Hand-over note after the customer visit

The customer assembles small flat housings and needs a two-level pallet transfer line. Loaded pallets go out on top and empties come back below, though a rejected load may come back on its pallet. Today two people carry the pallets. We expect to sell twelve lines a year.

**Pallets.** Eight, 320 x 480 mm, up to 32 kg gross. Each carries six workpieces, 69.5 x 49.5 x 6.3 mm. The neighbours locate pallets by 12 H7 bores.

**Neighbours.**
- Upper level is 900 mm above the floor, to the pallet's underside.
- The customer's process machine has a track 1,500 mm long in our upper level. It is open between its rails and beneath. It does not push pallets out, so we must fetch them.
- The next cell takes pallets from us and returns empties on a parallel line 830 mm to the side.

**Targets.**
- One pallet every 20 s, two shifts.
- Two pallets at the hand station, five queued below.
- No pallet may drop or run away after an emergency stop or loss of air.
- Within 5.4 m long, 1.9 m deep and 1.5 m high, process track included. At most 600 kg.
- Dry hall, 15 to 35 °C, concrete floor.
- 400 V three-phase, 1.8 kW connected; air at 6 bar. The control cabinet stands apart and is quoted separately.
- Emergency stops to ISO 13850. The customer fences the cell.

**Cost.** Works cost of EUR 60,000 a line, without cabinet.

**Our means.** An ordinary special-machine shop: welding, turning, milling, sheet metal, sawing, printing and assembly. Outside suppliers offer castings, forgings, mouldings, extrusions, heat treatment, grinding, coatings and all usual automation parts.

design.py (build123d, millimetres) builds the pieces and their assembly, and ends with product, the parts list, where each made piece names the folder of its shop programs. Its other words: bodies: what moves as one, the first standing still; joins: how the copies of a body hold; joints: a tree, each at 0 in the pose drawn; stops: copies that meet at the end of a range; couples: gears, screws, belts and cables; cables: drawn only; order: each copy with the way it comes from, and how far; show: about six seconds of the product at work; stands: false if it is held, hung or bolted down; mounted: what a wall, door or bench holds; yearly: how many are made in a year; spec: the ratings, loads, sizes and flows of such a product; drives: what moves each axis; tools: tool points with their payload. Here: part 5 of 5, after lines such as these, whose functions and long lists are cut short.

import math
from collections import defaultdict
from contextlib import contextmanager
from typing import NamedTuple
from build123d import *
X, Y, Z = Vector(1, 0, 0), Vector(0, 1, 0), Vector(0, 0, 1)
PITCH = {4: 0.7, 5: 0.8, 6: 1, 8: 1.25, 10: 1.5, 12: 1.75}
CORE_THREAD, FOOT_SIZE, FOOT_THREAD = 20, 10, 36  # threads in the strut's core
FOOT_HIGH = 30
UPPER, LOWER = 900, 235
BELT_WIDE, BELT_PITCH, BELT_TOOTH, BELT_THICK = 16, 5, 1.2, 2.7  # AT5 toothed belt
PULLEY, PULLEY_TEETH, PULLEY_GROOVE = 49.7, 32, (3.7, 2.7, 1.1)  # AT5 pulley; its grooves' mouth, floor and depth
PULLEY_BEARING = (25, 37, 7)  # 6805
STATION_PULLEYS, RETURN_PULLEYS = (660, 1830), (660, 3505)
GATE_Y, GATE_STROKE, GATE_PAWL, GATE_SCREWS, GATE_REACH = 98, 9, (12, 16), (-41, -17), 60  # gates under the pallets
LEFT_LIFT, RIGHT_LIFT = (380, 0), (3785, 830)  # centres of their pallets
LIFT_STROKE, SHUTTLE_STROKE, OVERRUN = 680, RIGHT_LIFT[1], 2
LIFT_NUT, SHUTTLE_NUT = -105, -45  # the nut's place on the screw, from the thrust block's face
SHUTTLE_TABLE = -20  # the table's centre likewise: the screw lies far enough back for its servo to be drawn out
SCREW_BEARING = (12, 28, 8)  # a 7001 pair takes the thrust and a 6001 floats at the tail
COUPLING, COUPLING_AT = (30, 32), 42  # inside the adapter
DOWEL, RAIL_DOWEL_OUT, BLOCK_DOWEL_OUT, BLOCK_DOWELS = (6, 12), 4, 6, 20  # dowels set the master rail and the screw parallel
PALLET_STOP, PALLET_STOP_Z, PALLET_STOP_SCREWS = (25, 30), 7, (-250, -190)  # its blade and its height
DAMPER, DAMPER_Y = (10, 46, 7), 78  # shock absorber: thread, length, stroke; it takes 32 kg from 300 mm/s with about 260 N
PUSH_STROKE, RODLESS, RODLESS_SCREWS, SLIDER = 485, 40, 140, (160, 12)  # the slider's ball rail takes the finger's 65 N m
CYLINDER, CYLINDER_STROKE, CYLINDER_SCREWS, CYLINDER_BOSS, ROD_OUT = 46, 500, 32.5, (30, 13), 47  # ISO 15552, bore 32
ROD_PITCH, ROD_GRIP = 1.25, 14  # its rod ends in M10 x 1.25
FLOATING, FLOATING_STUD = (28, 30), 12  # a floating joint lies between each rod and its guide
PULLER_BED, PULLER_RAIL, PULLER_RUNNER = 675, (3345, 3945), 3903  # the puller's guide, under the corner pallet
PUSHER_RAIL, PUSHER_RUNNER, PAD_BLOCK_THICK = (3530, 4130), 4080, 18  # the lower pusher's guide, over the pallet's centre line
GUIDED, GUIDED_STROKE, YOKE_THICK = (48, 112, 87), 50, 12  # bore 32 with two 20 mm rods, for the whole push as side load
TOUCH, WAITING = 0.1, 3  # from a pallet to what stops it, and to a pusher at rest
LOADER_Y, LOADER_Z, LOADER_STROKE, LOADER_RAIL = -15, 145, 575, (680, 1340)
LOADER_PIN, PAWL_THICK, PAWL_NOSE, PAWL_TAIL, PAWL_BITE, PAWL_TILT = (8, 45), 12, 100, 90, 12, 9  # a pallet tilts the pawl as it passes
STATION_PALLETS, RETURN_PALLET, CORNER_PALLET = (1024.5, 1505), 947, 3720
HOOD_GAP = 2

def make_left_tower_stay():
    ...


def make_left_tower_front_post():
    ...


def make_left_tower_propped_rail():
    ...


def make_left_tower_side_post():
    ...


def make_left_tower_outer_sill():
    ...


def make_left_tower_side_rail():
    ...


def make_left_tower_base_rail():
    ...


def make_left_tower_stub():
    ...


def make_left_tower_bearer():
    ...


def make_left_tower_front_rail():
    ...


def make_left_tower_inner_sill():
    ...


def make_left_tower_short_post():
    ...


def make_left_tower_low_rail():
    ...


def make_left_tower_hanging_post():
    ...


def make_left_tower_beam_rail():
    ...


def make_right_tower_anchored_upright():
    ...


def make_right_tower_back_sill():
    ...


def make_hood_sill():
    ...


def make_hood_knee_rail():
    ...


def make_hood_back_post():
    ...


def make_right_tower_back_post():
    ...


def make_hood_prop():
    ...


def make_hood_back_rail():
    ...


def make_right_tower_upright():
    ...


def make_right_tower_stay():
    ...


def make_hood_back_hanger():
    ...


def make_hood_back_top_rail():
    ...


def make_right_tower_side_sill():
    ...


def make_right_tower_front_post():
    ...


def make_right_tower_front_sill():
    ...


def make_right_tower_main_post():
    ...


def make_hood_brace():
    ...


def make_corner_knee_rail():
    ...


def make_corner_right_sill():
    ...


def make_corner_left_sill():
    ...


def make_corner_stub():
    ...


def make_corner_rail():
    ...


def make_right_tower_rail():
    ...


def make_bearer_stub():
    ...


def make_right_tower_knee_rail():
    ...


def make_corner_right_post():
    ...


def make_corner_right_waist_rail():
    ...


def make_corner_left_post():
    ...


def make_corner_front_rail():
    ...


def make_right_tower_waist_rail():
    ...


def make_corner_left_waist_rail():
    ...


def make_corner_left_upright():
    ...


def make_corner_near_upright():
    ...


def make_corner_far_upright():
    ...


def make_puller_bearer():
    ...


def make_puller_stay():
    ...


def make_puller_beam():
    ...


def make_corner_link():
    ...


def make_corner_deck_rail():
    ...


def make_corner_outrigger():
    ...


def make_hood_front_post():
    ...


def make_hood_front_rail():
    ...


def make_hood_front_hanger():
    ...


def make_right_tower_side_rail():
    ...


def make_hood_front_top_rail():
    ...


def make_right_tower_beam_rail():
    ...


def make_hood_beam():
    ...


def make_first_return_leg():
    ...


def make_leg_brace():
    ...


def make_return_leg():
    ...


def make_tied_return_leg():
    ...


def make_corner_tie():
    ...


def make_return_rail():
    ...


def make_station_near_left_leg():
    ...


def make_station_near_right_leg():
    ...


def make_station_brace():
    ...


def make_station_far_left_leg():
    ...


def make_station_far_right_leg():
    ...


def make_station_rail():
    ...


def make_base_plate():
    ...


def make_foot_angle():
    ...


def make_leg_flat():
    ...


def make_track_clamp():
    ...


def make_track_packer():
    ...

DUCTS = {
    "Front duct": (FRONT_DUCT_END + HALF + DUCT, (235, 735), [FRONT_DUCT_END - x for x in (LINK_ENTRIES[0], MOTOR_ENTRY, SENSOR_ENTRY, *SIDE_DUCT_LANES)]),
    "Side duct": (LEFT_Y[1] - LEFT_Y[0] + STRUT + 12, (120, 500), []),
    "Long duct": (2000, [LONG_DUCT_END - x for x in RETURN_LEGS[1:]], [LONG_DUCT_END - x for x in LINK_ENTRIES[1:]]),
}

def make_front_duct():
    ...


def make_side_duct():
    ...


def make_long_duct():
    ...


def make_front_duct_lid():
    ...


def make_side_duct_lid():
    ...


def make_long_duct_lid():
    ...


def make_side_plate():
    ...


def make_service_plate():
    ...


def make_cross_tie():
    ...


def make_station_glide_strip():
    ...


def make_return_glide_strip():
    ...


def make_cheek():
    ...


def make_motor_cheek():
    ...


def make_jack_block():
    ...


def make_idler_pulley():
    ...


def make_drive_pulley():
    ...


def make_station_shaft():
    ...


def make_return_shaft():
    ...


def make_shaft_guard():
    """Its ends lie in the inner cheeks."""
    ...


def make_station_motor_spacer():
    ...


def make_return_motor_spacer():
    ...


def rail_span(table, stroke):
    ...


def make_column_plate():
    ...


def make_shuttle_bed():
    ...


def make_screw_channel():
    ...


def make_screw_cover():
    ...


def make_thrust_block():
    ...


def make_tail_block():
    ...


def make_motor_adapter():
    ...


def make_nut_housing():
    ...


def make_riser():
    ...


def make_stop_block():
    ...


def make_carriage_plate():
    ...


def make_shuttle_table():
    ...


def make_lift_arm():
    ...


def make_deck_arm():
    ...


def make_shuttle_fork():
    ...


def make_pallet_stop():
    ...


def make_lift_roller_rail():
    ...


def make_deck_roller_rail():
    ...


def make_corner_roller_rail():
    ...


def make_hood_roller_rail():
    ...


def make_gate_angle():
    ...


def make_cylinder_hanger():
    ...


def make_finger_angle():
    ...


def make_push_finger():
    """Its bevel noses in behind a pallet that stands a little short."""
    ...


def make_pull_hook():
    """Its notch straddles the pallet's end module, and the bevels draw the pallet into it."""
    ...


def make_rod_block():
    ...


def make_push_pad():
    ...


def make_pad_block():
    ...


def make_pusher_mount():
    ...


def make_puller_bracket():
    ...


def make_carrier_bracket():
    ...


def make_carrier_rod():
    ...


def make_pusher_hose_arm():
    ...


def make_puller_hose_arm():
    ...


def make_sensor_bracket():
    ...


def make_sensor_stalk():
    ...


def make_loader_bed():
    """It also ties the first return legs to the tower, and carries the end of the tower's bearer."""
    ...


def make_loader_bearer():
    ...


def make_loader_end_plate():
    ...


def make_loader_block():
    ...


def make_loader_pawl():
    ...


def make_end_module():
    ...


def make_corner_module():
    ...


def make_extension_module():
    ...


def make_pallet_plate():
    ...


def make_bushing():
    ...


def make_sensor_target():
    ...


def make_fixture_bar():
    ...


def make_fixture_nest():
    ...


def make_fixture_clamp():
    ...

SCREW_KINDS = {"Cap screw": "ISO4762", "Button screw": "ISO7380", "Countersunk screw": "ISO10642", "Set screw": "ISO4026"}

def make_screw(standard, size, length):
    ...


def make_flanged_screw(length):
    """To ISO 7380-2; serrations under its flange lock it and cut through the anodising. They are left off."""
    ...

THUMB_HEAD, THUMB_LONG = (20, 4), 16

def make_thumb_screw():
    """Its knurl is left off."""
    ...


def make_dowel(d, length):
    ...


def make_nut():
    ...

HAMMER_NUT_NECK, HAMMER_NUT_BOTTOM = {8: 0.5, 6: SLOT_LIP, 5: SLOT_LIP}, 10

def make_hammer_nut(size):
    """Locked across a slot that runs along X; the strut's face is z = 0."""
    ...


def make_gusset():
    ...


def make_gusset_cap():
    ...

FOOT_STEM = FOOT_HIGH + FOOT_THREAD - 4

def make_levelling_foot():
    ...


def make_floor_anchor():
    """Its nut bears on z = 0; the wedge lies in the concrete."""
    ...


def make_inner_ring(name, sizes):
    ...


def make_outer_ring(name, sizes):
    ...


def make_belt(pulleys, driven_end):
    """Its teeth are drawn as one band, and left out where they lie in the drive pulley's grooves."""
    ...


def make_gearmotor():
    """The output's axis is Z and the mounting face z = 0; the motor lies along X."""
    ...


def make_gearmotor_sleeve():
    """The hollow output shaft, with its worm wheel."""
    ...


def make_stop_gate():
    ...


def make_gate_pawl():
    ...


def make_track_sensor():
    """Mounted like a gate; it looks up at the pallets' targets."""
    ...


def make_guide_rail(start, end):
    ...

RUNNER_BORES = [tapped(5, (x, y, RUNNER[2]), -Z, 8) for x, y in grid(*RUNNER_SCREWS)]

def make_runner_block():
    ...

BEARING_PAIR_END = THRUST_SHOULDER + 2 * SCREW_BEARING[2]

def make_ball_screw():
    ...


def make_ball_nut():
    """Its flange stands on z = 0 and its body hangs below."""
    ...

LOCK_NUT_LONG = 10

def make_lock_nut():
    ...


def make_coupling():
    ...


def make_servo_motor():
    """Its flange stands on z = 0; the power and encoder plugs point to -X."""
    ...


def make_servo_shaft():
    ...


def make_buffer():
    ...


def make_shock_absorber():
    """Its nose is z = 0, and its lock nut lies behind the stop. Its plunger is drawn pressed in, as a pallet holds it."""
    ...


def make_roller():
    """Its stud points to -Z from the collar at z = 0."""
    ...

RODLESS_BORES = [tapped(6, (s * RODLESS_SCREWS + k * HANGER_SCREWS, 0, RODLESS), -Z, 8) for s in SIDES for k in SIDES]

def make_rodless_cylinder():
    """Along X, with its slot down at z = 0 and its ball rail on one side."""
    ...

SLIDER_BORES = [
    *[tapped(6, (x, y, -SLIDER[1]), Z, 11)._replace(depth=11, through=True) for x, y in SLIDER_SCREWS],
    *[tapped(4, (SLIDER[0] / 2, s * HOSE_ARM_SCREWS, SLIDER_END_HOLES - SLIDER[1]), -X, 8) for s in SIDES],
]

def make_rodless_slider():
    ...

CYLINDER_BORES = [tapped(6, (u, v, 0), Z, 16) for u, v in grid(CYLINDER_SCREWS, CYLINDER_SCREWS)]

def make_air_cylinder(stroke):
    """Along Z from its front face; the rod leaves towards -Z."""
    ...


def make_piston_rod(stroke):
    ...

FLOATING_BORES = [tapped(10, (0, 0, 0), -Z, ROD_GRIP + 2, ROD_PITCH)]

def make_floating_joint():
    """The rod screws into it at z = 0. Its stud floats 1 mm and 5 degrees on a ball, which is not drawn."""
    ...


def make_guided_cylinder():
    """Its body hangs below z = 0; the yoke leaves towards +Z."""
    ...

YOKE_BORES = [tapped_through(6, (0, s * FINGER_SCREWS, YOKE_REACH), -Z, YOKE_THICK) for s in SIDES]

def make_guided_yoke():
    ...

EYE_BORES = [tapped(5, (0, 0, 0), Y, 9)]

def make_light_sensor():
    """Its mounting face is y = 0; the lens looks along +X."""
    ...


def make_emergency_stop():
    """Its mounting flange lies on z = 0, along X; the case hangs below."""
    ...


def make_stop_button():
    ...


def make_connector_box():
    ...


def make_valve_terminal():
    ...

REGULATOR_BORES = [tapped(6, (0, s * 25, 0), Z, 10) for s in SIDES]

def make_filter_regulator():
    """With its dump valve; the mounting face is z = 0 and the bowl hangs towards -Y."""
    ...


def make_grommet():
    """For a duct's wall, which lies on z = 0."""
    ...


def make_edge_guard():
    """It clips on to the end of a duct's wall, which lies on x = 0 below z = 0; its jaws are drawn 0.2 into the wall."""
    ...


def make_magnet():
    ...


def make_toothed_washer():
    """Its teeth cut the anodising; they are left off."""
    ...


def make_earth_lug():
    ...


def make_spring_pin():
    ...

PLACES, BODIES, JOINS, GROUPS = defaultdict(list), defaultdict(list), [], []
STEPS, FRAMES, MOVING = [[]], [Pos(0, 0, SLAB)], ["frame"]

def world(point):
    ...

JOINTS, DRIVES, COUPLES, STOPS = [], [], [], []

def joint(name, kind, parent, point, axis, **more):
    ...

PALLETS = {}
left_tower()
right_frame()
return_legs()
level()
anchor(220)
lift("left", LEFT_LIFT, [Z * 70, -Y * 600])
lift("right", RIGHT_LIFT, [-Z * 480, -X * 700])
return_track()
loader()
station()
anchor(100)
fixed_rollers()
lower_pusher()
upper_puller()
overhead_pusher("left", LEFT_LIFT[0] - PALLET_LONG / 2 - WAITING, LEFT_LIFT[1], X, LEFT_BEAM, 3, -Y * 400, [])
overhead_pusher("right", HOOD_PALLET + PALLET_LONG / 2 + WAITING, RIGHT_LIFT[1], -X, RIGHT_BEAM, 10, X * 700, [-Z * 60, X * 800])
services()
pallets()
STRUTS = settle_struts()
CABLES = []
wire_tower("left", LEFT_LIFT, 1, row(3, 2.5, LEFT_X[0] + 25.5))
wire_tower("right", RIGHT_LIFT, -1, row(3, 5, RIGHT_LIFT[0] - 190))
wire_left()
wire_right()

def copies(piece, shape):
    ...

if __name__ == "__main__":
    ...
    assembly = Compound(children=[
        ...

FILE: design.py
        *copies("Left tower stay", make_left_tower_stay()),  # Left tower stay
        *copies("Left tower front post", make_left_tower_front_post()),  # Left tower front post
        *copies("Left tower propped rail", make_left_tower_propped_rail()),  # Left tower propped rail
        *copies("Left tower side post", make_left_tower_side_post()),  # Left tower side post
        *copies("Left tower outer sill", make_left_tower_outer_sill()),  # Left tower outer sill
        *copies("Left tower side rail", make_left_tower_side_rail()),  # Left tower side rail
        *copies("Left tower base rail", make_left_tower_base_rail()),  # Left tower base rail
        *copies("Left tower stub", make_left_tower_stub()),  # Left tower stub
        *copies("Left tower bearer", make_left_tower_bearer()),  # Left tower bearer
        *copies("Left tower front rail", make_left_tower_front_rail()),  # Left tower front rail
        *copies("Left tower inner sill", make_left_tower_inner_sill()),  # Left tower inner sill
        *copies("Left tower short post", make_left_tower_short_post()),  # Left tower short post
        *copies("Left tower low rail", make_left_tower_low_rail()),  # Left tower low rail
        *copies("Left tower hanging post", make_left_tower_hanging_post()),  # Left tower hanging post
        *copies("Left tower beam rail", make_left_tower_beam_rail()),  # Left tower beam rail
        *copies("Right tower anchored upright", make_right_tower_anchored_upright()),  # Right tower anchored upright
        *copies("Right tower back sill", make_right_tower_back_sill()),  # Right tower back sill
        *copies("Hood sill", make_hood_sill()),  # Hood sill
        *copies("Hood knee rail", make_hood_knee_rail()),  # Hood knee rail
        *copies("Hood back post", make_hood_back_post()),  # Hood back post
        *copies("Right tower back post", make_right_tower_back_post()),  # Right tower back post
        *copies("Hood prop", make_hood_prop()),  # Hood prop
        *copies("Hood back rail", make_hood_back_rail()),  # Hood back rail
        *copies("Right tower upright", make_right_tower_upright()),  # Right tower upright
        *copies("Right tower stay", make_right_tower_stay()),  # Right tower stay
        *copies("Hood back hanger", make_hood_back_hanger()),  # Hood back hanger
        *copies("Hood back top rail", make_hood_back_top_rail()),  # Hood back top rail
        *copies("Right tower side sill", make_right_tower_side_sill()),  # Right tower side sill
        *copies("Right tower front post", make_right_tower_front_post()),  # Right tower front post
        *copies("Right tower front sill", make_right_tower_front_sill()),  # Right tower front sill
        *copies("Right tower main post", make_right_tower_main_post()),  # Right tower main post
        *copies("Hood brace", make_hood_brace()),  # Hood brace
        *copies("Corner knee rail", make_corner_knee_rail()),  # Corner knee rail
        *copies("Corner right sill", make_corner_right_sill()),  # Corner right sill
        *copies("Corner left sill", make_corner_left_sill()),  # Corner left sill
        *copies("Corner stub", make_corner_stub()),  # Corner stub
        *copies("Corner rail", make_corner_rail()),  # Corner rail
        *copies("Right tower rail", make_right_tower_rail()),  # Right tower rail
        *copies("Bearer stub", make_bearer_stub()),  # Bearer stub
        *copies("Right tower knee rail", make_right_tower_knee_rail()),  # Right tower knee rail
        *copies("Corner right post", make_corner_right_post()),  # Corner right post
        *copies("Corner right waist rail", make_corner_right_waist_rail()),  # Corner right waist rail
        *copies("Corner left post", make_corner_left_post()),  # Corner left post
        *copies("Corner front rail", make_corner_front_rail()),  # Corner front rail
        *copies("Right tower waist rail", make_right_tower_waist_rail()),  # Right tower waist rail
        *copies("Corner left waist rail", make_corner_left_waist_rail()),  # Corner left waist rail
        *copies("Corner left upright", make_corner_left_upright()),  # Corner left upright
        *copies("Corner near upright", make_corner_near_upright()),  # Corner near upright
        *copies("Corner far upright", make_corner_far_upright()),  # Corner far upright
        *copies("Puller bearer", make_puller_bearer()),  # Puller bearer
        *copies("Puller stay", make_puller_stay()),  # Puller stay
        *copies("Puller beam", make_puller_beam()),  # Puller beam
        *copies("Corner link", make_corner_link()),  # Corner link
        *copies("Corner deck rail", make_corner_deck_rail()),  # Corner deck rail
        *copies("Corner outrigger", make_corner_outrigger()),  # Corner outrigger
        *copies("Hood front post", make_hood_front_post()),  # Hood front post
        *copies("Hood front rail", make_hood_front_rail()),  # Hood front rail
        *copies("Hood front hanger", make_hood_front_hanger()),  # Hood front hanger
        *copies("Right tower side rail", make_right_tower_side_rail()),  # Right tower side rail
        *copies("Hood front top rail", make_hood_front_top_rail()),  # Hood front top rail
        *copies("Right tower beam rail", make_right_tower_beam_rail()),  # Right tower beam rail
        *copies("Hood beam", make_hood_beam()),  # Hood beam
        *copies("First return leg", make_first_return_leg()),  # First return leg
        *copies("Leg brace", make_leg_brace()),  # Leg brace
        *copies("Return leg", make_return_leg()),  # Return leg
        *copies("Tied return leg", make_tied_return_leg()),  # Tied return leg
        *copies("Corner tie", make_corner_tie()),  # Corner tie
        *copies("Return rail", make_return_rail()),  # Return rail
        *copies("Station near left leg", make_station_near_left_leg()),  # Station near left leg
        *copies("Station near right leg", make_station_near_right_leg()),  # Station near right leg
        *copies("Station brace", make_station_brace()),  # Station brace
        *copies("Station far left leg", make_station_far_left_leg()),  # Station far left leg
        *copies("Station far right leg", make_station_far_right_leg()),  # Station far right leg
        *copies("Station rail", make_station_rail()),  # Station rail
        *copies("Base plate", make_base_plate()),  # Base plate
        *copies("Foot angle", make_foot_angle()),  # Foot angle
        *copies("Service plate", make_service_plate()),  # Service plate
        *copies("Column plate", make_column_plate()),  # Column plate
        *copies("Stop block", make_stop_block()),  # Stop block
        *copies("Screw channel", make_screw_channel()),  # Screw channel
        *copies("Thrust block", make_thrust_block()),  # Thrust block
        *copies("Motor adapter", make_motor_adapter()),  # Motor adapter
        *copies("Nut housing", make_nut_housing()),  # Nut housing
        *copies("Tail block", make_tail_block()),  # Tail block
        *copies("Screw cover", make_screw_cover()),  # Screw cover
        *copies("Riser", make_riser()),  # Riser
        *copies("Carriage plate", make_carriage_plate()),  # Carriage plate
        *copies("Lift arm", make_lift_arm()),  # Lift arm
        *copies("Pallet stop", make_pallet_stop()),  # Pallet stop
        *copies("Lift roller rail", make_lift_roller_rail()),  # Lift roller rail
        *copies("Shuttle bed", make_shuttle_bed()),  # Shuttle bed
        *copies("Shuttle table", make_shuttle_table()),  # Shuttle table
        *copies("Shuttle fork", make_shuttle_fork()),  # Shuttle fork
        *copies("Deck arm", make_deck_arm()),  # Deck arm
        *copies("Deck roller rail", make_deck_roller_rail()),  # Deck roller rail
        *copies("Side plate", make_side_plate()),  # Side plate
        *copies("Leg flat", make_leg_flat()),  # Leg flat
        *copies("Cross tie", make_cross_tie()),  # Cross tie
        *copies("Return glide strip", make_return_glide_strip()),  # Return glide strip
        *copies("Cheek", make_cheek()),  # Cheek
        *copies("Idler pulley", make_idler_pulley()),  # Idler pulley
        *copies("Drive pulley", make_drive_pulley()),  # Drive pulley
        *copies("Motor cheek", make_motor_cheek()),  # Motor cheek
        *copies("Jack block", make_jack_block()),  # Jack block
        *copies("Shaft guard", make_shaft_guard()),  # Shaft guard
        *copies("Return shaft", make_return_shaft()),  # Return shaft
        *copies("Return motor spacer", make_return_motor_spacer()),  # Return motor spacer
        *copies("Track packer", make_track_packer()),  # Track packer
        *copies("Track clamp", make_track_clamp()),  # Track clamp
        *copies("Station glide strip", make_station_glide_strip()),  # Station glide strip
        *copies("Station shaft", make_station_shaft()),  # Station shaft
        *copies("Station motor spacer", make_station_motor_spacer()),  # Station motor spacer
        *copies("Corner roller rail", make_corner_roller_rail()),  # Corner roller rail
        *copies("Hood roller rail", make_hood_roller_rail()),  # Hood roller rail
        *copies("Gate angle", make_gate_angle()),  # Gate angle
        *copies("Pusher mount", make_pusher_mount()),  # Pusher mount
        *copies("Push pad", make_push_pad()),  # Push pad
        *copies("Pad block", make_pad_block()),  # Pad block
        *copies("Puller bracket", make_puller_bracket()),  # Puller bracket
        *copies("Rod block", make_rod_block()),  # Rod block
        *copies("Pull hook", make_pull_hook()),  # Pull hook
        *copies("Finger angle", make_finger_angle()),  # Finger angle
        *copies("Push finger", make_push_finger()),  # Push finger
        *copies("Cylinder hanger", make_cylinder_hanger()),  # Cylinder hanger
        *copies("Carrier rod", make_carrier_rod()),  # Carrier rod
        *copies("Carrier bracket", make_carrier_bracket()),  # Carrier bracket
        *copies("Pusher hose arm", make_pusher_hose_arm()),  # Pusher hose arm
        *copies("Puller hose arm", make_puller_hose_arm()),  # Puller hose arm
        *copies("Loader bed", make_loader_bed()),  # Loader bed
        *copies("Loader bearer", make_loader_bearer()),  # Loader bearer
        *copies("Loader end plate", make_loader_end_plate()),  # Loader end plate
        *copies("Loader block", make_loader_block()),  # Loader block
        *copies("Loader pawl", make_loader_pawl()),  # Loader pawl
        *copies("Side duct", make_side_duct()),  # Side duct
        *copies("Side duct lid", make_side_duct_lid()),  # Side duct lid
        *copies("Front duct", make_front_duct()),  # Front duct
        *copies("Front duct lid", make_front_duct_lid()),  # Front duct lid
        *copies("Long duct", make_long_duct()),  # Long duct
        *copies("Long duct lid", make_long_duct_lid()),  # Long duct lid
        *copies("Sensor bracket", make_sensor_bracket()),  # Sensor bracket
        *copies("Sensor stalk", make_sensor_stalk()),  # Sensor stalk
        *copies("Pallet plate", make_pallet_plate()),  # Pallet plate
        *copies("End module", make_end_module()),  # End module
        *copies("Bushing", make_bushing()),  # Bushing
        *copies("Sensor target", make_sensor_target()),  # Sensor target
        *copies("Corner module", make_corner_module()),  # Corner module
        *copies("Extension module", make_extension_module()),  # Extension module
        *copies("Fixture nest", make_fixture_nest()),  # Fixture nest
        *copies("Fixture clamp", make_fixture_clamp()),  # Fixture clamp
        *copies("Fixture bar", make_fixture_bar()),  # Fixture bar
        *copies("Hammer nut M8", make_hammer_nut(8)),  # Hammer nut M8
        *copies("Floor anchor", make_floor_anchor()),  # Floor anchor
        *copies("Filter regulator", make_filter_regulator()),  # Filter regulator
        *copies("Lift guide rail", make_guide_rail(*rail_span(LIFT_NUT, LIFT_STROKE))),  # Lift guide rail
        *copies("Runner block", make_runner_block()),  # Runner block
        *copies("Buffer", make_buffer()),  # Buffer
        *copies("Outer ring 7001", make_outer_ring("7001", SCREW_BEARING)),  # Outer ring 7001
        *copies("Inner ring 7001", make_inner_ring("7001", SCREW_BEARING)),  # Inner ring 7001
        *copies("Ball screw", make_ball_screw()),  # Ball screw
        *copies("Ball nut", make_ball_nut()),  # Ball nut
        *copies("Lock nut", make_lock_nut()),  # Lock nut
        *copies("Coupling", make_coupling()),  # Coupling
        *copies("Servo motor", make_servo_motor()),  # Servo motor
        *copies("Servo shaft", make_servo_shaft()),  # Servo shaft
        *copies("Outer ring 6001", make_outer_ring("6001", SCREW_BEARING)),  # Outer ring 6001
        *copies("Inner ring 6001", make_inner_ring("6001", SCREW_BEARING)),  # Inner ring 6001
        *copies("Magnet", make_magnet()),  # Magnet
        *copies("Shock absorber", make_shock_absorber()),  # Shock absorber
        *copies("Roller", make_roller()),  # Roller
        *copies("Gusset", make_gusset()),  # Gusset
        *copies("Gusset cap", make_gusset_cap()),  # Gusset cap
        *copies("Shuttle guide rail", make_guide_rail(*rail_span(SHUTTLE_TABLE, SHUTTLE_STROKE))),  # Shuttle guide rail
        *copies("Outer ring 6805", make_outer_ring("6805", PULLEY_BEARING)),  # Outer ring 6805
        *copies("Inner ring 6805", make_inner_ring("6805", PULLEY_BEARING)),  # Inner ring 6805
        *copies("Return belt", make_belt(RETURN_PULLEYS, 0)),  # Return belt
        *copies("Gearmotor", make_gearmotor()),  # Gearmotor
        *copies("Gearmotor sleeve", make_gearmotor_sleeve()),  # Gearmotor sleeve
        *copies("Stop gate", make_stop_gate()),  # Stop gate
        *copies("Gate pawl", make_gate_pawl()),  # Gate pawl
        *copies("Track sensor", make_track_sensor()),  # Track sensor
        *copies("Station belt", make_belt(STATION_PULLEYS, 1)),  # Station belt
        *copies("Hammer nut M6", make_hammer_nut(6)),  # Hammer nut M6
        *copies("Drag roller", make_roller()),  # Drag roller
        *copies("Air cylinder", make_air_cylinder(CYLINDER_STROKE)),  # Air cylinder
        *copies("Piston rod", make_piston_rod(CYLINDER_STROKE)),  # Piston rod
        *copies("Loader cylinder", make_air_cylinder(LOADER_STROKE)),  # Loader cylinder
        *copies("Loader rod", make_piston_rod(LOADER_STROKE)),  # Loader rod
        *copies("Floating joint", make_floating_joint()),  # Floating joint
        *copies("Hammer nut M5", make_hammer_nut(5)),  # Hammer nut M5
        *copies("Puller guide rail", make_guide_rail(*PULLER_RAIL)),  # Puller guide rail
        *copies("Pusher guide rail", make_guide_rail(*PUSHER_RAIL)),  # Pusher guide rail
        *copies("Loader guide rail", make_guide_rail(*LOADER_RAIL)),  # Loader guide rail
        *copies("Guided cylinder", make_guided_cylinder()),  # Guided cylinder
        *copies("Guided yoke", make_guided_yoke()),  # Guided yoke
        *copies("Rodless cylinder", make_rodless_cylinder()),  # Rodless cylinder
        *copies("Rodless slider", make_rodless_slider()),  # Rodless slider
        *copies("Levelling foot", make_levelling_foot()),  # Levelling foot
        *copies("Grommet", make_grommet()),  # Grommet
        *copies("Edge guard", make_edge_guard()),  # Edge guard
        *copies("Connector box", make_connector_box()),  # Connector box
        *copies("Valve terminal", make_valve_terminal()),  # Valve terminal
        *copies("Toothed washer", make_toothed_washer()),  # Toothed washer
        *copies("Earth lug", make_earth_lug()),  # Earth lug
        *copies("Emergency stop", make_emergency_stop()),  # Emergency stop
        *copies("Stop button", make_stop_button()),  # Stop button
        *copies("Release box", make_emergency_stop()),  # Release box
        *copies("Release button", make_stop_button()),  # Release button

        *copies("Light sensor", make_light_sensor()),  # Light sensor
        *copies("Spring pin", make_spring_pin()),  # Spring pin
        *copies("Dowel 6x12", make_dowel(*DOWEL)),  # Dowel 6x12
        *copies("Dowel 8x45", make_dowel(*LOADER_PIN)),  # Dowel 8x45
        *copies("Nut M8", make_nut()),  # Nut M8
        *copies("Thumb screw", make_thumb_screw()),  # Thumb screw
        *copies("Flanged screw M8x20", make_flanged_screw(20)),  # Flanged screw M8x20
        *copies("Flanged screw M8x25", make_flanged_screw(25)),  # Flanged screw M8x25
        *copies("Button screw M5x10", make_screw("ISO7380", 5, 10)),  # Button screw M5x10
        *copies("Button screw M5x12", make_screw("ISO7380", 5, 12)),  # Button screw M5x12
        *copies("Button screw M5x16", make_screw("ISO7380", 5, 16)),  # Button screw M5x16
        *copies("Button screw M8x12", make_screw("ISO7380", 8, 12)),  # Button screw M8x12
        *copies("Button screw M8x16", make_screw("ISO7380", 8, 16)),  # Button screw M8x16
        *copies("Cap screw M4x12", make_screw("ISO4762", 4, 12)),  # Cap screw M4x12
        *copies("Cap screw M5x16", make_screw("ISO4762", 5, 16)),  # Cap screw M5x16
        *copies("Cap screw M5x20", make_screw("ISO4762", 5, 20)),  # Cap screw M5x20
        *copies("Cap screw M5x25", make_screw("ISO4762", 5, 25)),  # Cap screw M5x25
        *copies("Cap screw M5x40", make_screw("ISO4762", 5, 40)),  # Cap screw M5x40
        *copies("Cap screw M5x60", make_screw("ISO4762", 5, 60)),  # Cap screw M5x60
        *copies("Cap screw M6x12", make_screw("ISO4762", 6, 12)),  # Cap screw M6x12
        *copies("Cap screw M6x16", make_screw("ISO4762", 6, 16)),  # Cap screw M6x16
        *copies("Cap screw M6x20", make_screw("ISO4762", 6, 20)),  # Cap screw M6x20
        *copies("Cap screw M6x25", make_screw("ISO4762", 6, 25)),  # Cap screw M6x25
        *copies("Cap screw M6x30", make_screw("ISO4762", 6, 30)),  # Cap screw M6x30
        *copies("Cap screw M6x40", make_screw("ISO4762", 6, 40)),  # Cap screw M6x40
        *copies("Cap screw M6x50", make_screw("ISO4762", 6, 50)),  # Cap screw M6x50
        *copies("Cap screw M6x60", make_screw("ISO4762", 6, 60)),  # Cap screw M6x60
        *copies("Cap screw M6x100", make_screw("ISO4762", 6, 100)),  # Cap screw M6x100
        *copies("Cap screw M6x150", make_screw("ISO4762", 6, 150)),  # Cap screw M6x150
        *copies("Cap screw M8x12", make_screw("ISO4762", 8, 12)),  # Cap screw M8x12
        *copies("Cap screw M8x16", make_screw("ISO4762", 8, 16)),  # Cap screw M8x16
        *copies("Cap screw M8x20", make_screw("ISO4762", 8, 20)),  # Cap screw M8x20
        *copies("Cap screw M8x25", make_screw("ISO4762", 8, 25)),  # Cap screw M8x25
        *copies("Cap screw M8x30", make_screw("ISO4762", 8, 30)),  # Cap screw M8x30
        *copies("Cap screw M8x70", make_screw("ISO4762", 8, 70)),  # Cap screw M8x70
        *copies("Countersunk screw M4x10", make_screw("ISO10642", 4, 10)),  # Countersunk screw M4x10
        *copies("Countersunk screw M5x16", make_screw("ISO10642", 5, 16)),  # Countersunk screw M5x16
        *copies("Countersunk screw M5x35", make_screw("ISO10642", 5, 35)),  # Countersunk screw M5x35
        *copies("Countersunk screw M6x20", make_screw("ISO10642", 6, 20)),  # Countersunk screw M6x20
        *copies("Countersunk screw M6x40", make_screw("ISO10642", 6, 40)),  # Countersunk screw M6x40
        *copies("Countersunk screw M6x50", make_screw("ISO10642", 6, 50)),  # Countersunk screw M6x50
        *copies("Countersunk screw M6x60", make_screw("ISO10642", 6, 60)),  # Countersunk screw M6x60
        *copies("Countersunk screw M8x25", make_screw("ISO10642", 8, 25)),  # Countersunk screw M8x25
        *copies("Set screw M5x8", make_screw("ISO4026", 5, 8)),  # Set screw M5x8
        *copies("Set screw M5x25", make_screw("ISO4026", 5, 25)),  # Set screw M5x25
    ])


# ---------------------------------------------------------------- product

PROFILE, PLATE, STEEL, ACETAL = "aluminium 6063-T6", "aluminium 6061-T6", "mild steel S235", "acetal (POM)"
BLACK, GREY, VIOLET, PURPLE, IRON, SLATE, PEWTER = (f"{colour} anodised aluminium" for colour in ("#403f3d", "#9aa5a1", "#8a879c", "#4d2d6c", "#7c7b76", "#5c6966", "#b4b3ba"))
SILVER, YELLOW, GREY_PAINT, IRON_PAINT = "aluminium", "#b5b02c plastic", "#7d8683 paint", "#5f5e5a paint"
MADE = {
    (PROFILE, BLACK): [*STRUTS],
    (PROFILE, SLATE): [*DUCTS, *[f"{name} lid" for name in DUCTS]],
    (PROFILE, VIOLET): ["Screw channel"],
    (PROFILE, IRON): ["Shaft guard"],
    (PLATE, VIOLET): ["Thrust block", "Tail block"],
    (PLATE, BLACK): ["Cross tie", "Track clamp", "Track packer", "Lift roller rail", "Deck roller rail", "Corner roller rail", "Deck arm", "Shuttle fork", "Lift arm", "Gate angle"],
    (PLATE, PURPLE): ["Hood roller rail"],
    (PLATE, IRON): ["Leg flat", "Cheek", "Motor cheek", "Jack block", "Station motor spacer", "Return motor spacer", "Finger angle", "Pusher hose arm", "Puller hose arm"],
    (PLATE, GREY): [
        "Side plate", "Service plate", "Carriage plate", "Shuttle table", "Motor adapter", "Riser", "Stop block", "Pallet stop", "Cylinder hanger", "Rod block", "Pusher mount",
        "Puller bracket", "Push pad", "Pad block", "Loader bed", "Loader bearer", "Loader end plate", "Loader block",
    ],
    (PLATE, SILVER): ["Idler pulley", "Drive pulley", "Nut housing", "Fixture bar", "Carrier rod"],
    (PLATE, PEWTER): ["Pallet plate"],
    (STEEL, GREY_PAINT): ["Column plate"],
    (STEEL, "#8a879c paint"): ["Screw cover"],
    (STEEL, "#2b2b2a paint"): ["Shuttle bed"],  # steel like the columns, so that it grows with its rails
    (STEEL, "zinc steel"): ["Base plate", "Foot angle", "Sensor bracket", "Sensor stalk", "Carrier bracket", "Loader pawl"],
    ("free-cutting steel 11SMnPb30", "zinc steel"): ["Station shaft", "Return shaft", "Sensor target"],
    ("bearing steel 100Cr6", "steel"): ["Bushing"],
    ("HDPE", "#3a3a38 plastic"): ["Station glide strip", "Return glide strip"],
    (ACETAL, "black plastic"): ["End module", "Corner module", "Extension module", "Fixture nest"],
    (ACETAL, "#77756e plastic"): ["Fixture clamp"],
    (ACETAL, YELLOW): ["Push finger", "Pull hook"],
}
MATERIALS = {name: material for (material, _), names in MADE.items() for name in names}


def folder(name):
    return name.lower().replace(" ", "_")


def thread(male, d, start, end, pitch=None):
    return {"male": male, "d": d, "pitch": pitch or PITCH[d], "from": list(start), "to": list(end)}


def tapped_holes(bores):
    return [thread(False, b.thread, b.at, b.at + b.along * b.thread_depth, b.pitch) for b in bores]


def bought(name, material, finish, grams, threads=()):
    return {"bought": name, "material": material, "finish": finish, "grams": grams, **({"threads": list(threads)} if threads else {})}


GEARMOTOR = "worm gear motor 400 V 3-phase 180 W 1400 rpm, 20:1, hollow hexagon 16"
SERVO = "servo motor 230 V 400 W 1.27 Nm 3000 rpm, 24 V brake 2 Nm, multi-turn encoder"
BALL_SCREW = "ball screw 16 x 10 with flanged nut and machined ends"
THRUST_BEARING = "sealed angular contact ball bearing 7001, 12 x 28 x 8, for a back-to-back pair"
GATE = "stop gate with single-acting air cylinder, bore 26, stroke 9"
RODLESS_CYLINDER = "rodless air cylinder with ball rail guide, bore 25, stroke 485, pitch moment 100 Nm, cushioned, with two 24 V end switches"
AIR_CYLINDER, LOADER_CYLINDER = (f"air cylinder ISO 15552, bore 32, stroke {stroke}, cushioned, with throttles and two 24 V end switches" for stroke in (CYLINDER_STROKE, LOADER_STROKE))
GUIDED_CYLINDER = "guided air cylinder with plain bushes, bore 32, stroke 50, with two 24 V end switches"
STOP_SWITCH, RELEASE_SWITCH = "emergency stop station 24 V, two channels", "palm button station 24 V, one contact"
BELT = "antistatic polyurethane toothed belt 16 AT5 with steel cords, polyamide fabric on both sides, spliced to"
ROD_THREAD = thread(True, 10, (0, 0, ROD_GRIP - ROD_OUT), (0, 0, -ROD_OUT), ROD_PITCH)
BOUGHT = {
    **{name: {"bought": f"{SCREW_KINDS[name.rpartition(' ')[0]]} {name.split()[-1]}"} for name in PLACES if name.rpartition(" ")[0] in SCREW_KINDS},
    **{f"Flanged screw M8x{n}": bought(f"serrated flanged button screw ISO 7380-2 M8 x {n}, 10.9", "steel", "zinc steel", grams, [thread(True, 8, (0, 0, 0), (0, 0, -n))]) for n, grams in ((20, 12), (25, 14))},
    **{f"Dowel {d}x{length}": {"bought": f"ISO2338 {d}x{length}"} for d, length in (DOWEL, LOADER_PIN)},
    "Nut M8": {"bought": "ISO4032 M8"},
    "Thumb screw": bought("flat knurled thumb screw DIN 653 M5 x 16", "steel", "blackened steel", 12, [thread(True, 5, (0, 0, 0), (0, 0, -THUMB_LONG))]),
    **{f"Hammer nut M{size}": bought(f"hammer nut M{size} for slot 10", "steel", "zinc steel", 6, [thread(False, size, (0, 0, -HAMMER_NUT_NECK[size]), (0, 0, -HAMMER_NUT_BOTTOM))]) for size in HAMMER_NUT_NECK},
    **{f"{part} ring {name}": {"bought": f"BEARING {name}"} for part in ("Inner", "Outer") for name in ("6805", "6001")},
    **{f"{part} ring 7001": bought(THRUST_BEARING, "steel", "steel", grams) for part, grams in (("Inner", 6), ("Outer", 16))},
    "Gusset": bought("die-cast gusset 80 x 80 for slot 10", "aluminium", "#59615e paint", 130),
    "Gusset cap": bought("cover cap for gusset 80 x 80", "PP", "#8f9c98 plastic", 14),
    "Levelling foot": bought("levelling foot 39, M10 with lock nut", "steel", IRON_PAINT, 75, [thread(True, FOOT_SIZE, (0, 0, FOOT_HIGH), (0, 0, FOOT_STEM))]),
    "Floor anchor": bought("wedge anchor M8 x 90 with nut and washer", "steel", "zinc steel", 42),
    "Station belt": bought(f"{BELT} 2500", "TPU", "#55534c rubber", 130),
    "Return belt": bought(f"{BELT} 5850", "TPU", "#55534c rubber", 305),
    "Gearmotor": bought(GEARMOTOR, "aluminium", IRON_PAINT, 5600),
    "Gearmotor sleeve": bought(GEARMOTOR, "steel", "blackened steel", 260),
    "Stop gate": bought(GATE, "PA6-GF30", "#8f9c9c plastic", 190),
    "Gate pawl": bought(GATE, "steel", "steel", 50),
    "Track sensor": bought("inductive sensor 24 V in track holder", "PBT-GF30", "#8f9c9c plastic", 120),
    "Lift guide rail": bought("profile rail size 20 x 920", "steel", "steel", 2040),
    "Shuttle guide rail": bought("profile rail size 20 x 1070", "steel", "steel", 2380),
    **{f"{name} guide rail": bought("profile rail size 20 x 600", "steel", "steel", 1330) for name in ("Puller", "Pusher")},
    "Loader guide rail": bought("profile rail size 20 x 660", "steel", "steel", 1470),
    "Runner block": bought("sealed ball runner block size 20", "steel", "steel", 350, tapped_holes(RUNNER_BORES)),
    "Ball screw": bought(BALL_SCREW, "steel", "steel", 1400, [thread(True, 12, (0, 0, BEARING_PAIR_END), (0, 0, COUPLING_AT - 2), 1)]),
    "Ball nut": bought(BALL_SCREW, "steel", "steel", 190),
    "Lock nut": bought("precision lock nut M12 x 1", "steel", "blackened steel", 15, [thread(False, 12, (0, 0, 0), (0, 0, LOCK_NUT_LONG), 1)]),
    "Coupling": bought("bellows coupling with clamp hubs, 10 and 14", "aluminium", SILVER, 50),
    "Servo motor": bought(SERVO, "aluminium", "#4d5250 paint", 1600),
    "Servo shaft": bought(SERVO, "steel", "steel", 60),
    "Buffer": bought("polyurethane buffer 20 x 20 with M6 stud", "steel", "black rubber", 14, [thread(True, 6, (0, 0, 0), (0, 0, -12))]),
    "Shock absorber": bought("self-compensating shock absorber M10 x 1, stroke 7, 6 J, with lock nut", "steel", "blackened steel", 20, [thread(True, DAMPER[0], (0, 0, 0), (0, 0, -PALLET_STOP[0]), 1)]),
    "Drag roller": bought("plain-bearing stud roller 28 x 14, M6, acetal tyre", "acetal", "#9aa39f plastic", 18, [thread(True, 6, (0, 0, 0), (0, 0, -12))]),
    "Roller": bought("ball-bearing stud roller 28 x 14, M6, acetal tyre", "acetal", "#9aa39f plastic", 24, [thread(True, 6, (0, 0, 0), (0, 0, -12))]),
    "Rodless cylinder": bought(RODLESS_CYLINDER, "aluminium", "#8f9c98 paint", 2900, tapped_holes(RODLESS_BORES)),
    "Rodless slider": bought(RODLESS_CYLINDER, "aluminium", SILVER, 750, tapped_holes(SLIDER_BORES)),
    "Air cylinder": bought(AIR_CYLINDER, "aluminium", "#8c8a85 paint", 1350, tapped_holes(CYLINDER_BORES)),
    "Piston rod": bought(AIR_CYLINDER, "stainless steel", "steel", 570, [ROD_THREAD]),
    "Loader cylinder": bought(LOADER_CYLINDER, "aluminium", "#8c8a85 paint", 1500, tapped_holes(CYLINDER_BORES)),
    "Loader rod": bought(LOADER_CYLINDER, "stainless steel", "steel", 640, [ROD_THREAD]),
    "Floating joint": bought("floating joint M10 x 1.25", "steel", "zinc steel", 100, [*tapped_holes(FLOATING_BORES), thread(True, 10, (0, 0, -FLOATING[1]), (0, 0, -FLOATING[1] - FLOATING_STUD), ROD_PITCH)]),
    "Guided cylinder": bought(GUIDED_CYLINDER, "aluminium", "#77756e paint", 1050),
    "Guided yoke": bought(GUIDED_CYLINDER, "steel", "steel", 1000, tapped_holes(YOKE_BORES)),
    "Light sensor": bought("laser distance sensor 24 V, 50 to 600 mm, class 1, with M8 plug", "ABS", YELLOW, 30, tapped_holes(EYE_BORES)),
    "Emergency stop": bought(STOP_SWITCH, "PC", YELLOW, 260),
    "Stop button": bought(STOP_SWITCH, "PC", "#b02a22 plastic", 30),
    "Release box": bought(RELEASE_SWITCH, "PC", "#5f5e5a plastic", 240),
    "Release button": bought(RELEASE_SWITCH, "PC", "black plastic", 30),
    "Connector box": bought("terminal box 400 V 16 A with heavy-duty sockets and 24 V I/O block", "aluminium", IRON_PAINT, 2200),
    "Valve terminal": bought("valve terminal 24 V, eight valve places, bus node", "aluminium", IRON_PAINT, 1600),
    "Filter regulator": bought("filter regulator 6 bar, G1/4, with gauge and 24 V soft-start and dump valve", "aluminium", IRON_PAINT, 620, tapped_holes(REGULATOR_BORES)),
    "Grommet": bought("open cable grommet for a 25 hole in 3 mm wall", "rubber", "black rubber", 2),
    "Edge guard": bought("clip-on edge guard, a rubber clip with steel core, for 3 mm wall, 40 long", "rubber", "black rubber", 3),
    "Magnet": {"bought": "MAGNET 12x5"},
    "Earth lug": bought("tinned earth ring lug M8, 6 mm2", "copper", "zinc steel", 6),
    "Toothed washer": bought("toothed lock washer DIN 6798 A 8.4", "steel", "zinc steel", 0.7),
    "Spring pin": bought("spring pin ISO 8752 6 x 20", "steel", "blackened steel", 3),
}


def pallet_slide(name, carrier, travel, after=None):
    """A pallet only lies on its belts or rollers."""
    joint(name, "slide", carrier, PALLETS[name], X, range=travel, lifts_off=True, **({"after": after} if after else {}))


def wait_for(name, after):
    """The controller frees that axis once the others stand so."""
    next(j for j in JOINTS if j["name"] == name)["after"] = after


def belt_turn(travel):
    return round(360 * travel / (PULLEY_TEETH * BELT_PITCH))


INDEX, HAND_OVER, FETCH, DROP = 320, PUSH_STROKE - WAITING, 150, UPPER - LOWER
RUN_IN = LEFT_LIFT[0] - RETURN_PALLET
GATES_OPEN = {"station gate": -GATE_STROKE, "queue gate": -GATE_STROKE}
INDEXED = {**GATES_OPEN, "station pallet": INDEX, "queued pallet": INDEX}
LIFT_EMPTY = {**INDEXED, "left lift pallet": HAND_OVER}
LIFT_WAITING = {**LIFT_EMPTY, "left lift": -DROP, "return gate": -GATE_STROKE}
LOADED = {**LIFT_WAITING, "return pallet": RUN_IN}
SHUTTLE_EMPTY = {"shuttle pallet": -CYLINDER_STROKE}
pallet_slide("station pallet", "frame", [0, INDEX], GATES_OPEN)
pallet_slide("queued pallet", "frame", [0, INDEX], {**GATES_OPEN, "station pallet": INDEX})
pallet_slide("left lift pallet", "frame", [0, HAND_OVER], INDEXED)
pallet_slide("return pallet", "frame", [RUN_IN, 0], LIFT_WAITING)
pallet_slide("corner pallet", "frame", [-FETCH, 0], {"puller hook": -GUIDED_STROKE})
pallet_slide("shuttle pallet", "frame", [RETURN_PALLET - RIGHT_LIFT[0], 0], {**LOADED, "buffer gate": -GATE_STROKE, "loader pawl": PAWL_TILT})
pallet_slide("right lift pallet", "right lift", [0, HOOD_GAP])
pallet_slide("hood pallet", "frame", [-HOOD_GAP, 0], {"hood gate": -GATE_STROKE})
wait_for("left lift", LIFT_EMPTY)
wait_for("side transfer", SHUTTLE_EMPTY)
wait_for("left pusher", LIFT_EMPTY)
wait_for("lower pusher", SHUTTLE_EMPTY)
wait_for("loader", LOADED)

SHOW = [
    {"move": {**GATES_OPEN, "right finger": -GUIDED_STROKE}, "seconds": 0.3},
    {"move": {**LIFT_EMPTY, **SHUTTLE_EMPTY, "station belts": belt_turn(INDEX), "left pusher": PUSH_STROKE, "lower pusher": CYLINDER_STROKE, "return belts": -belt_turn(CYLINDER_STROKE), "upper puller": FETCH, "corner pallet": -FETCH, "right pusher": PUSH_STROKE}, "seconds": 2.7, "steady": True},
    {"move": {"left finger": -GUIDED_STROKE}, "seconds": 0.3},
    {"move": {"left lift": -DROP, "side transfer": SHUTTLE_STROKE, "left pusher": 0, "lower pusher": 0, "upper puller": 0, "corner pallet": 0, "right pusher": 0, "shuttle pallet": -2 * CYLINDER_STROKE, "return belts": -belt_turn(2 * CYLINDER_STROKE)}, "seconds": 2.7, "steady": True},
    {"move": {"return gate": -GATE_STROKE, "right finger": 0}, "seconds": 0.3},
    {"move": {"right lift": -DROP, "return pallet": RUN_IN, "loader": LOADER_STROKE, "shuttle pallet": RUN_IN - 2 * CYLINDER_STROKE, "return belts": belt_turn(RUN_IN - 2 * CYLINDER_STROKE)}, "seconds": 3.1, "steady": True},
]

product = {
    "name": "Two-level pallet transfer line",
    "yearly": 12,
    "pieces": {**{name: {"folder": folder(name), "material": material, "finish": finish} for (material, finish), names in MADE.items() for name in names}, **BOUGHT},
    "bodies": {"frame": BODIES["frame"], **BODIES},
    # Spring pins are drawn at the size of their holes, and the ball screws' k5 tail journals at 12
    # Every screw on a carriage, the shuttle, a pusher, a pallet or a gear motor is set with medium thread-locker.
    # Those that bear on acetal are drawn to 1 N m only, so that it does not creep.
    "joins": JOINS,
    "joints": JOINTS,
    "drives": DRIVES,
    "couples": COUPLES,
    "stops": STOPS,
    "tools": [
        {"on": "Carriage plate-1", "at": world((*LEFT_LIFT, UPPER)), "payload_kg": 32},
        {"on": "Carriage plate-2", "at": world((*RIGHT_LIFT, UPPER)), "payload_kg": 27},
        {"on": "Shuttle table-1", "at": world((RIGHT_LIFT[0], 0, LOWER)), "payload_kg": 32},
    ],
    # The cabinet stands apart; its cables and the shop's air end at each tower's sockets and regulator.
    # 400 V 3-phase, 2 A, from two safety contactors in series: a contactor and a motor breaker for each gear motor (0.65 A), 4 x 1.5 mm2.
    # 230 V, from the safety contactors too: three servo drives (2.8 A rated, 8.4 A peak), each behind a 6 A breaker. Each has a power
    #   cable, 4 x 1.5 mm2 with a pair for its 24 V brake (0.4 A, from the drive's brake output), and an encoder cable.
    #   Each lift's drive has a braking resistor, 50 ohm 200 W, which takes what a sinking pallet feeds back.
    # 24 V, 10 A, from the cabinet's supply: the I/O block in each connector box, behind a 4 A fuse. Its inputs take the eight light
    #   sensors, five track sensors, the release button and eight cylinders' end switches (M8, 0.25 mm2); its bus feeds the valve
    #   terminal (0.05 A a coil).
    # Earth: each motor through its cable's fourth core; both towers, the station, the corner frame and the three ducts through a
    #   6 mm2 bond each. Struts are bare at their ends and threads, and the flanged screws bite; ducts and lids are bare at the barbs.
    # Stop circuit: both emergency stops lie in two channels (4 x 0.34 mm2) of the cabinet's safety relay, which opens the
    #   contactors, drops the brakes and releases both dump valves (0.2 A); the gates then rise by their springs. Nothing restarts
    #   until the relay is reset at the cabinet. The link through the floor ducts carries bus and stop loop.
    #   The towers and belts are open: a fence or light curtain on site, wired into this circuit, must keep hands from the lifts.
    # A lift or the shuttle moves only while the end switches show its pushers clear of it, and the light sensors show its pallet
    #   seated or gone and the next place free. The drives' software limits, from the multi-turn encoders, lie inside the buffers.
    # Air, 6 bar: regulator to valve terminal in 8 mm tube; 6 mm to the five long cylinders, 4 mm to the fingers and the five gates.
    #   After a dump the soft-start valves fill the cylinders slowly, and the controller waits for that before it moves one.
    "cables": CABLES,
    "order": STEPS[0],
    # The true floor is the slab's face, SLAB above z = 0: feet and base plates stand on it, and the anchors lie in the concrete.
    "stands": False,
    "mounted": [name for name in BODIES["frame"] if name.startswith(("Floor anchor", "Base plate", "Levelling foot"))],
    "show": SHOW,
    "spec": {"grams": 500000, "volts": 400, "watts": 1800},
}
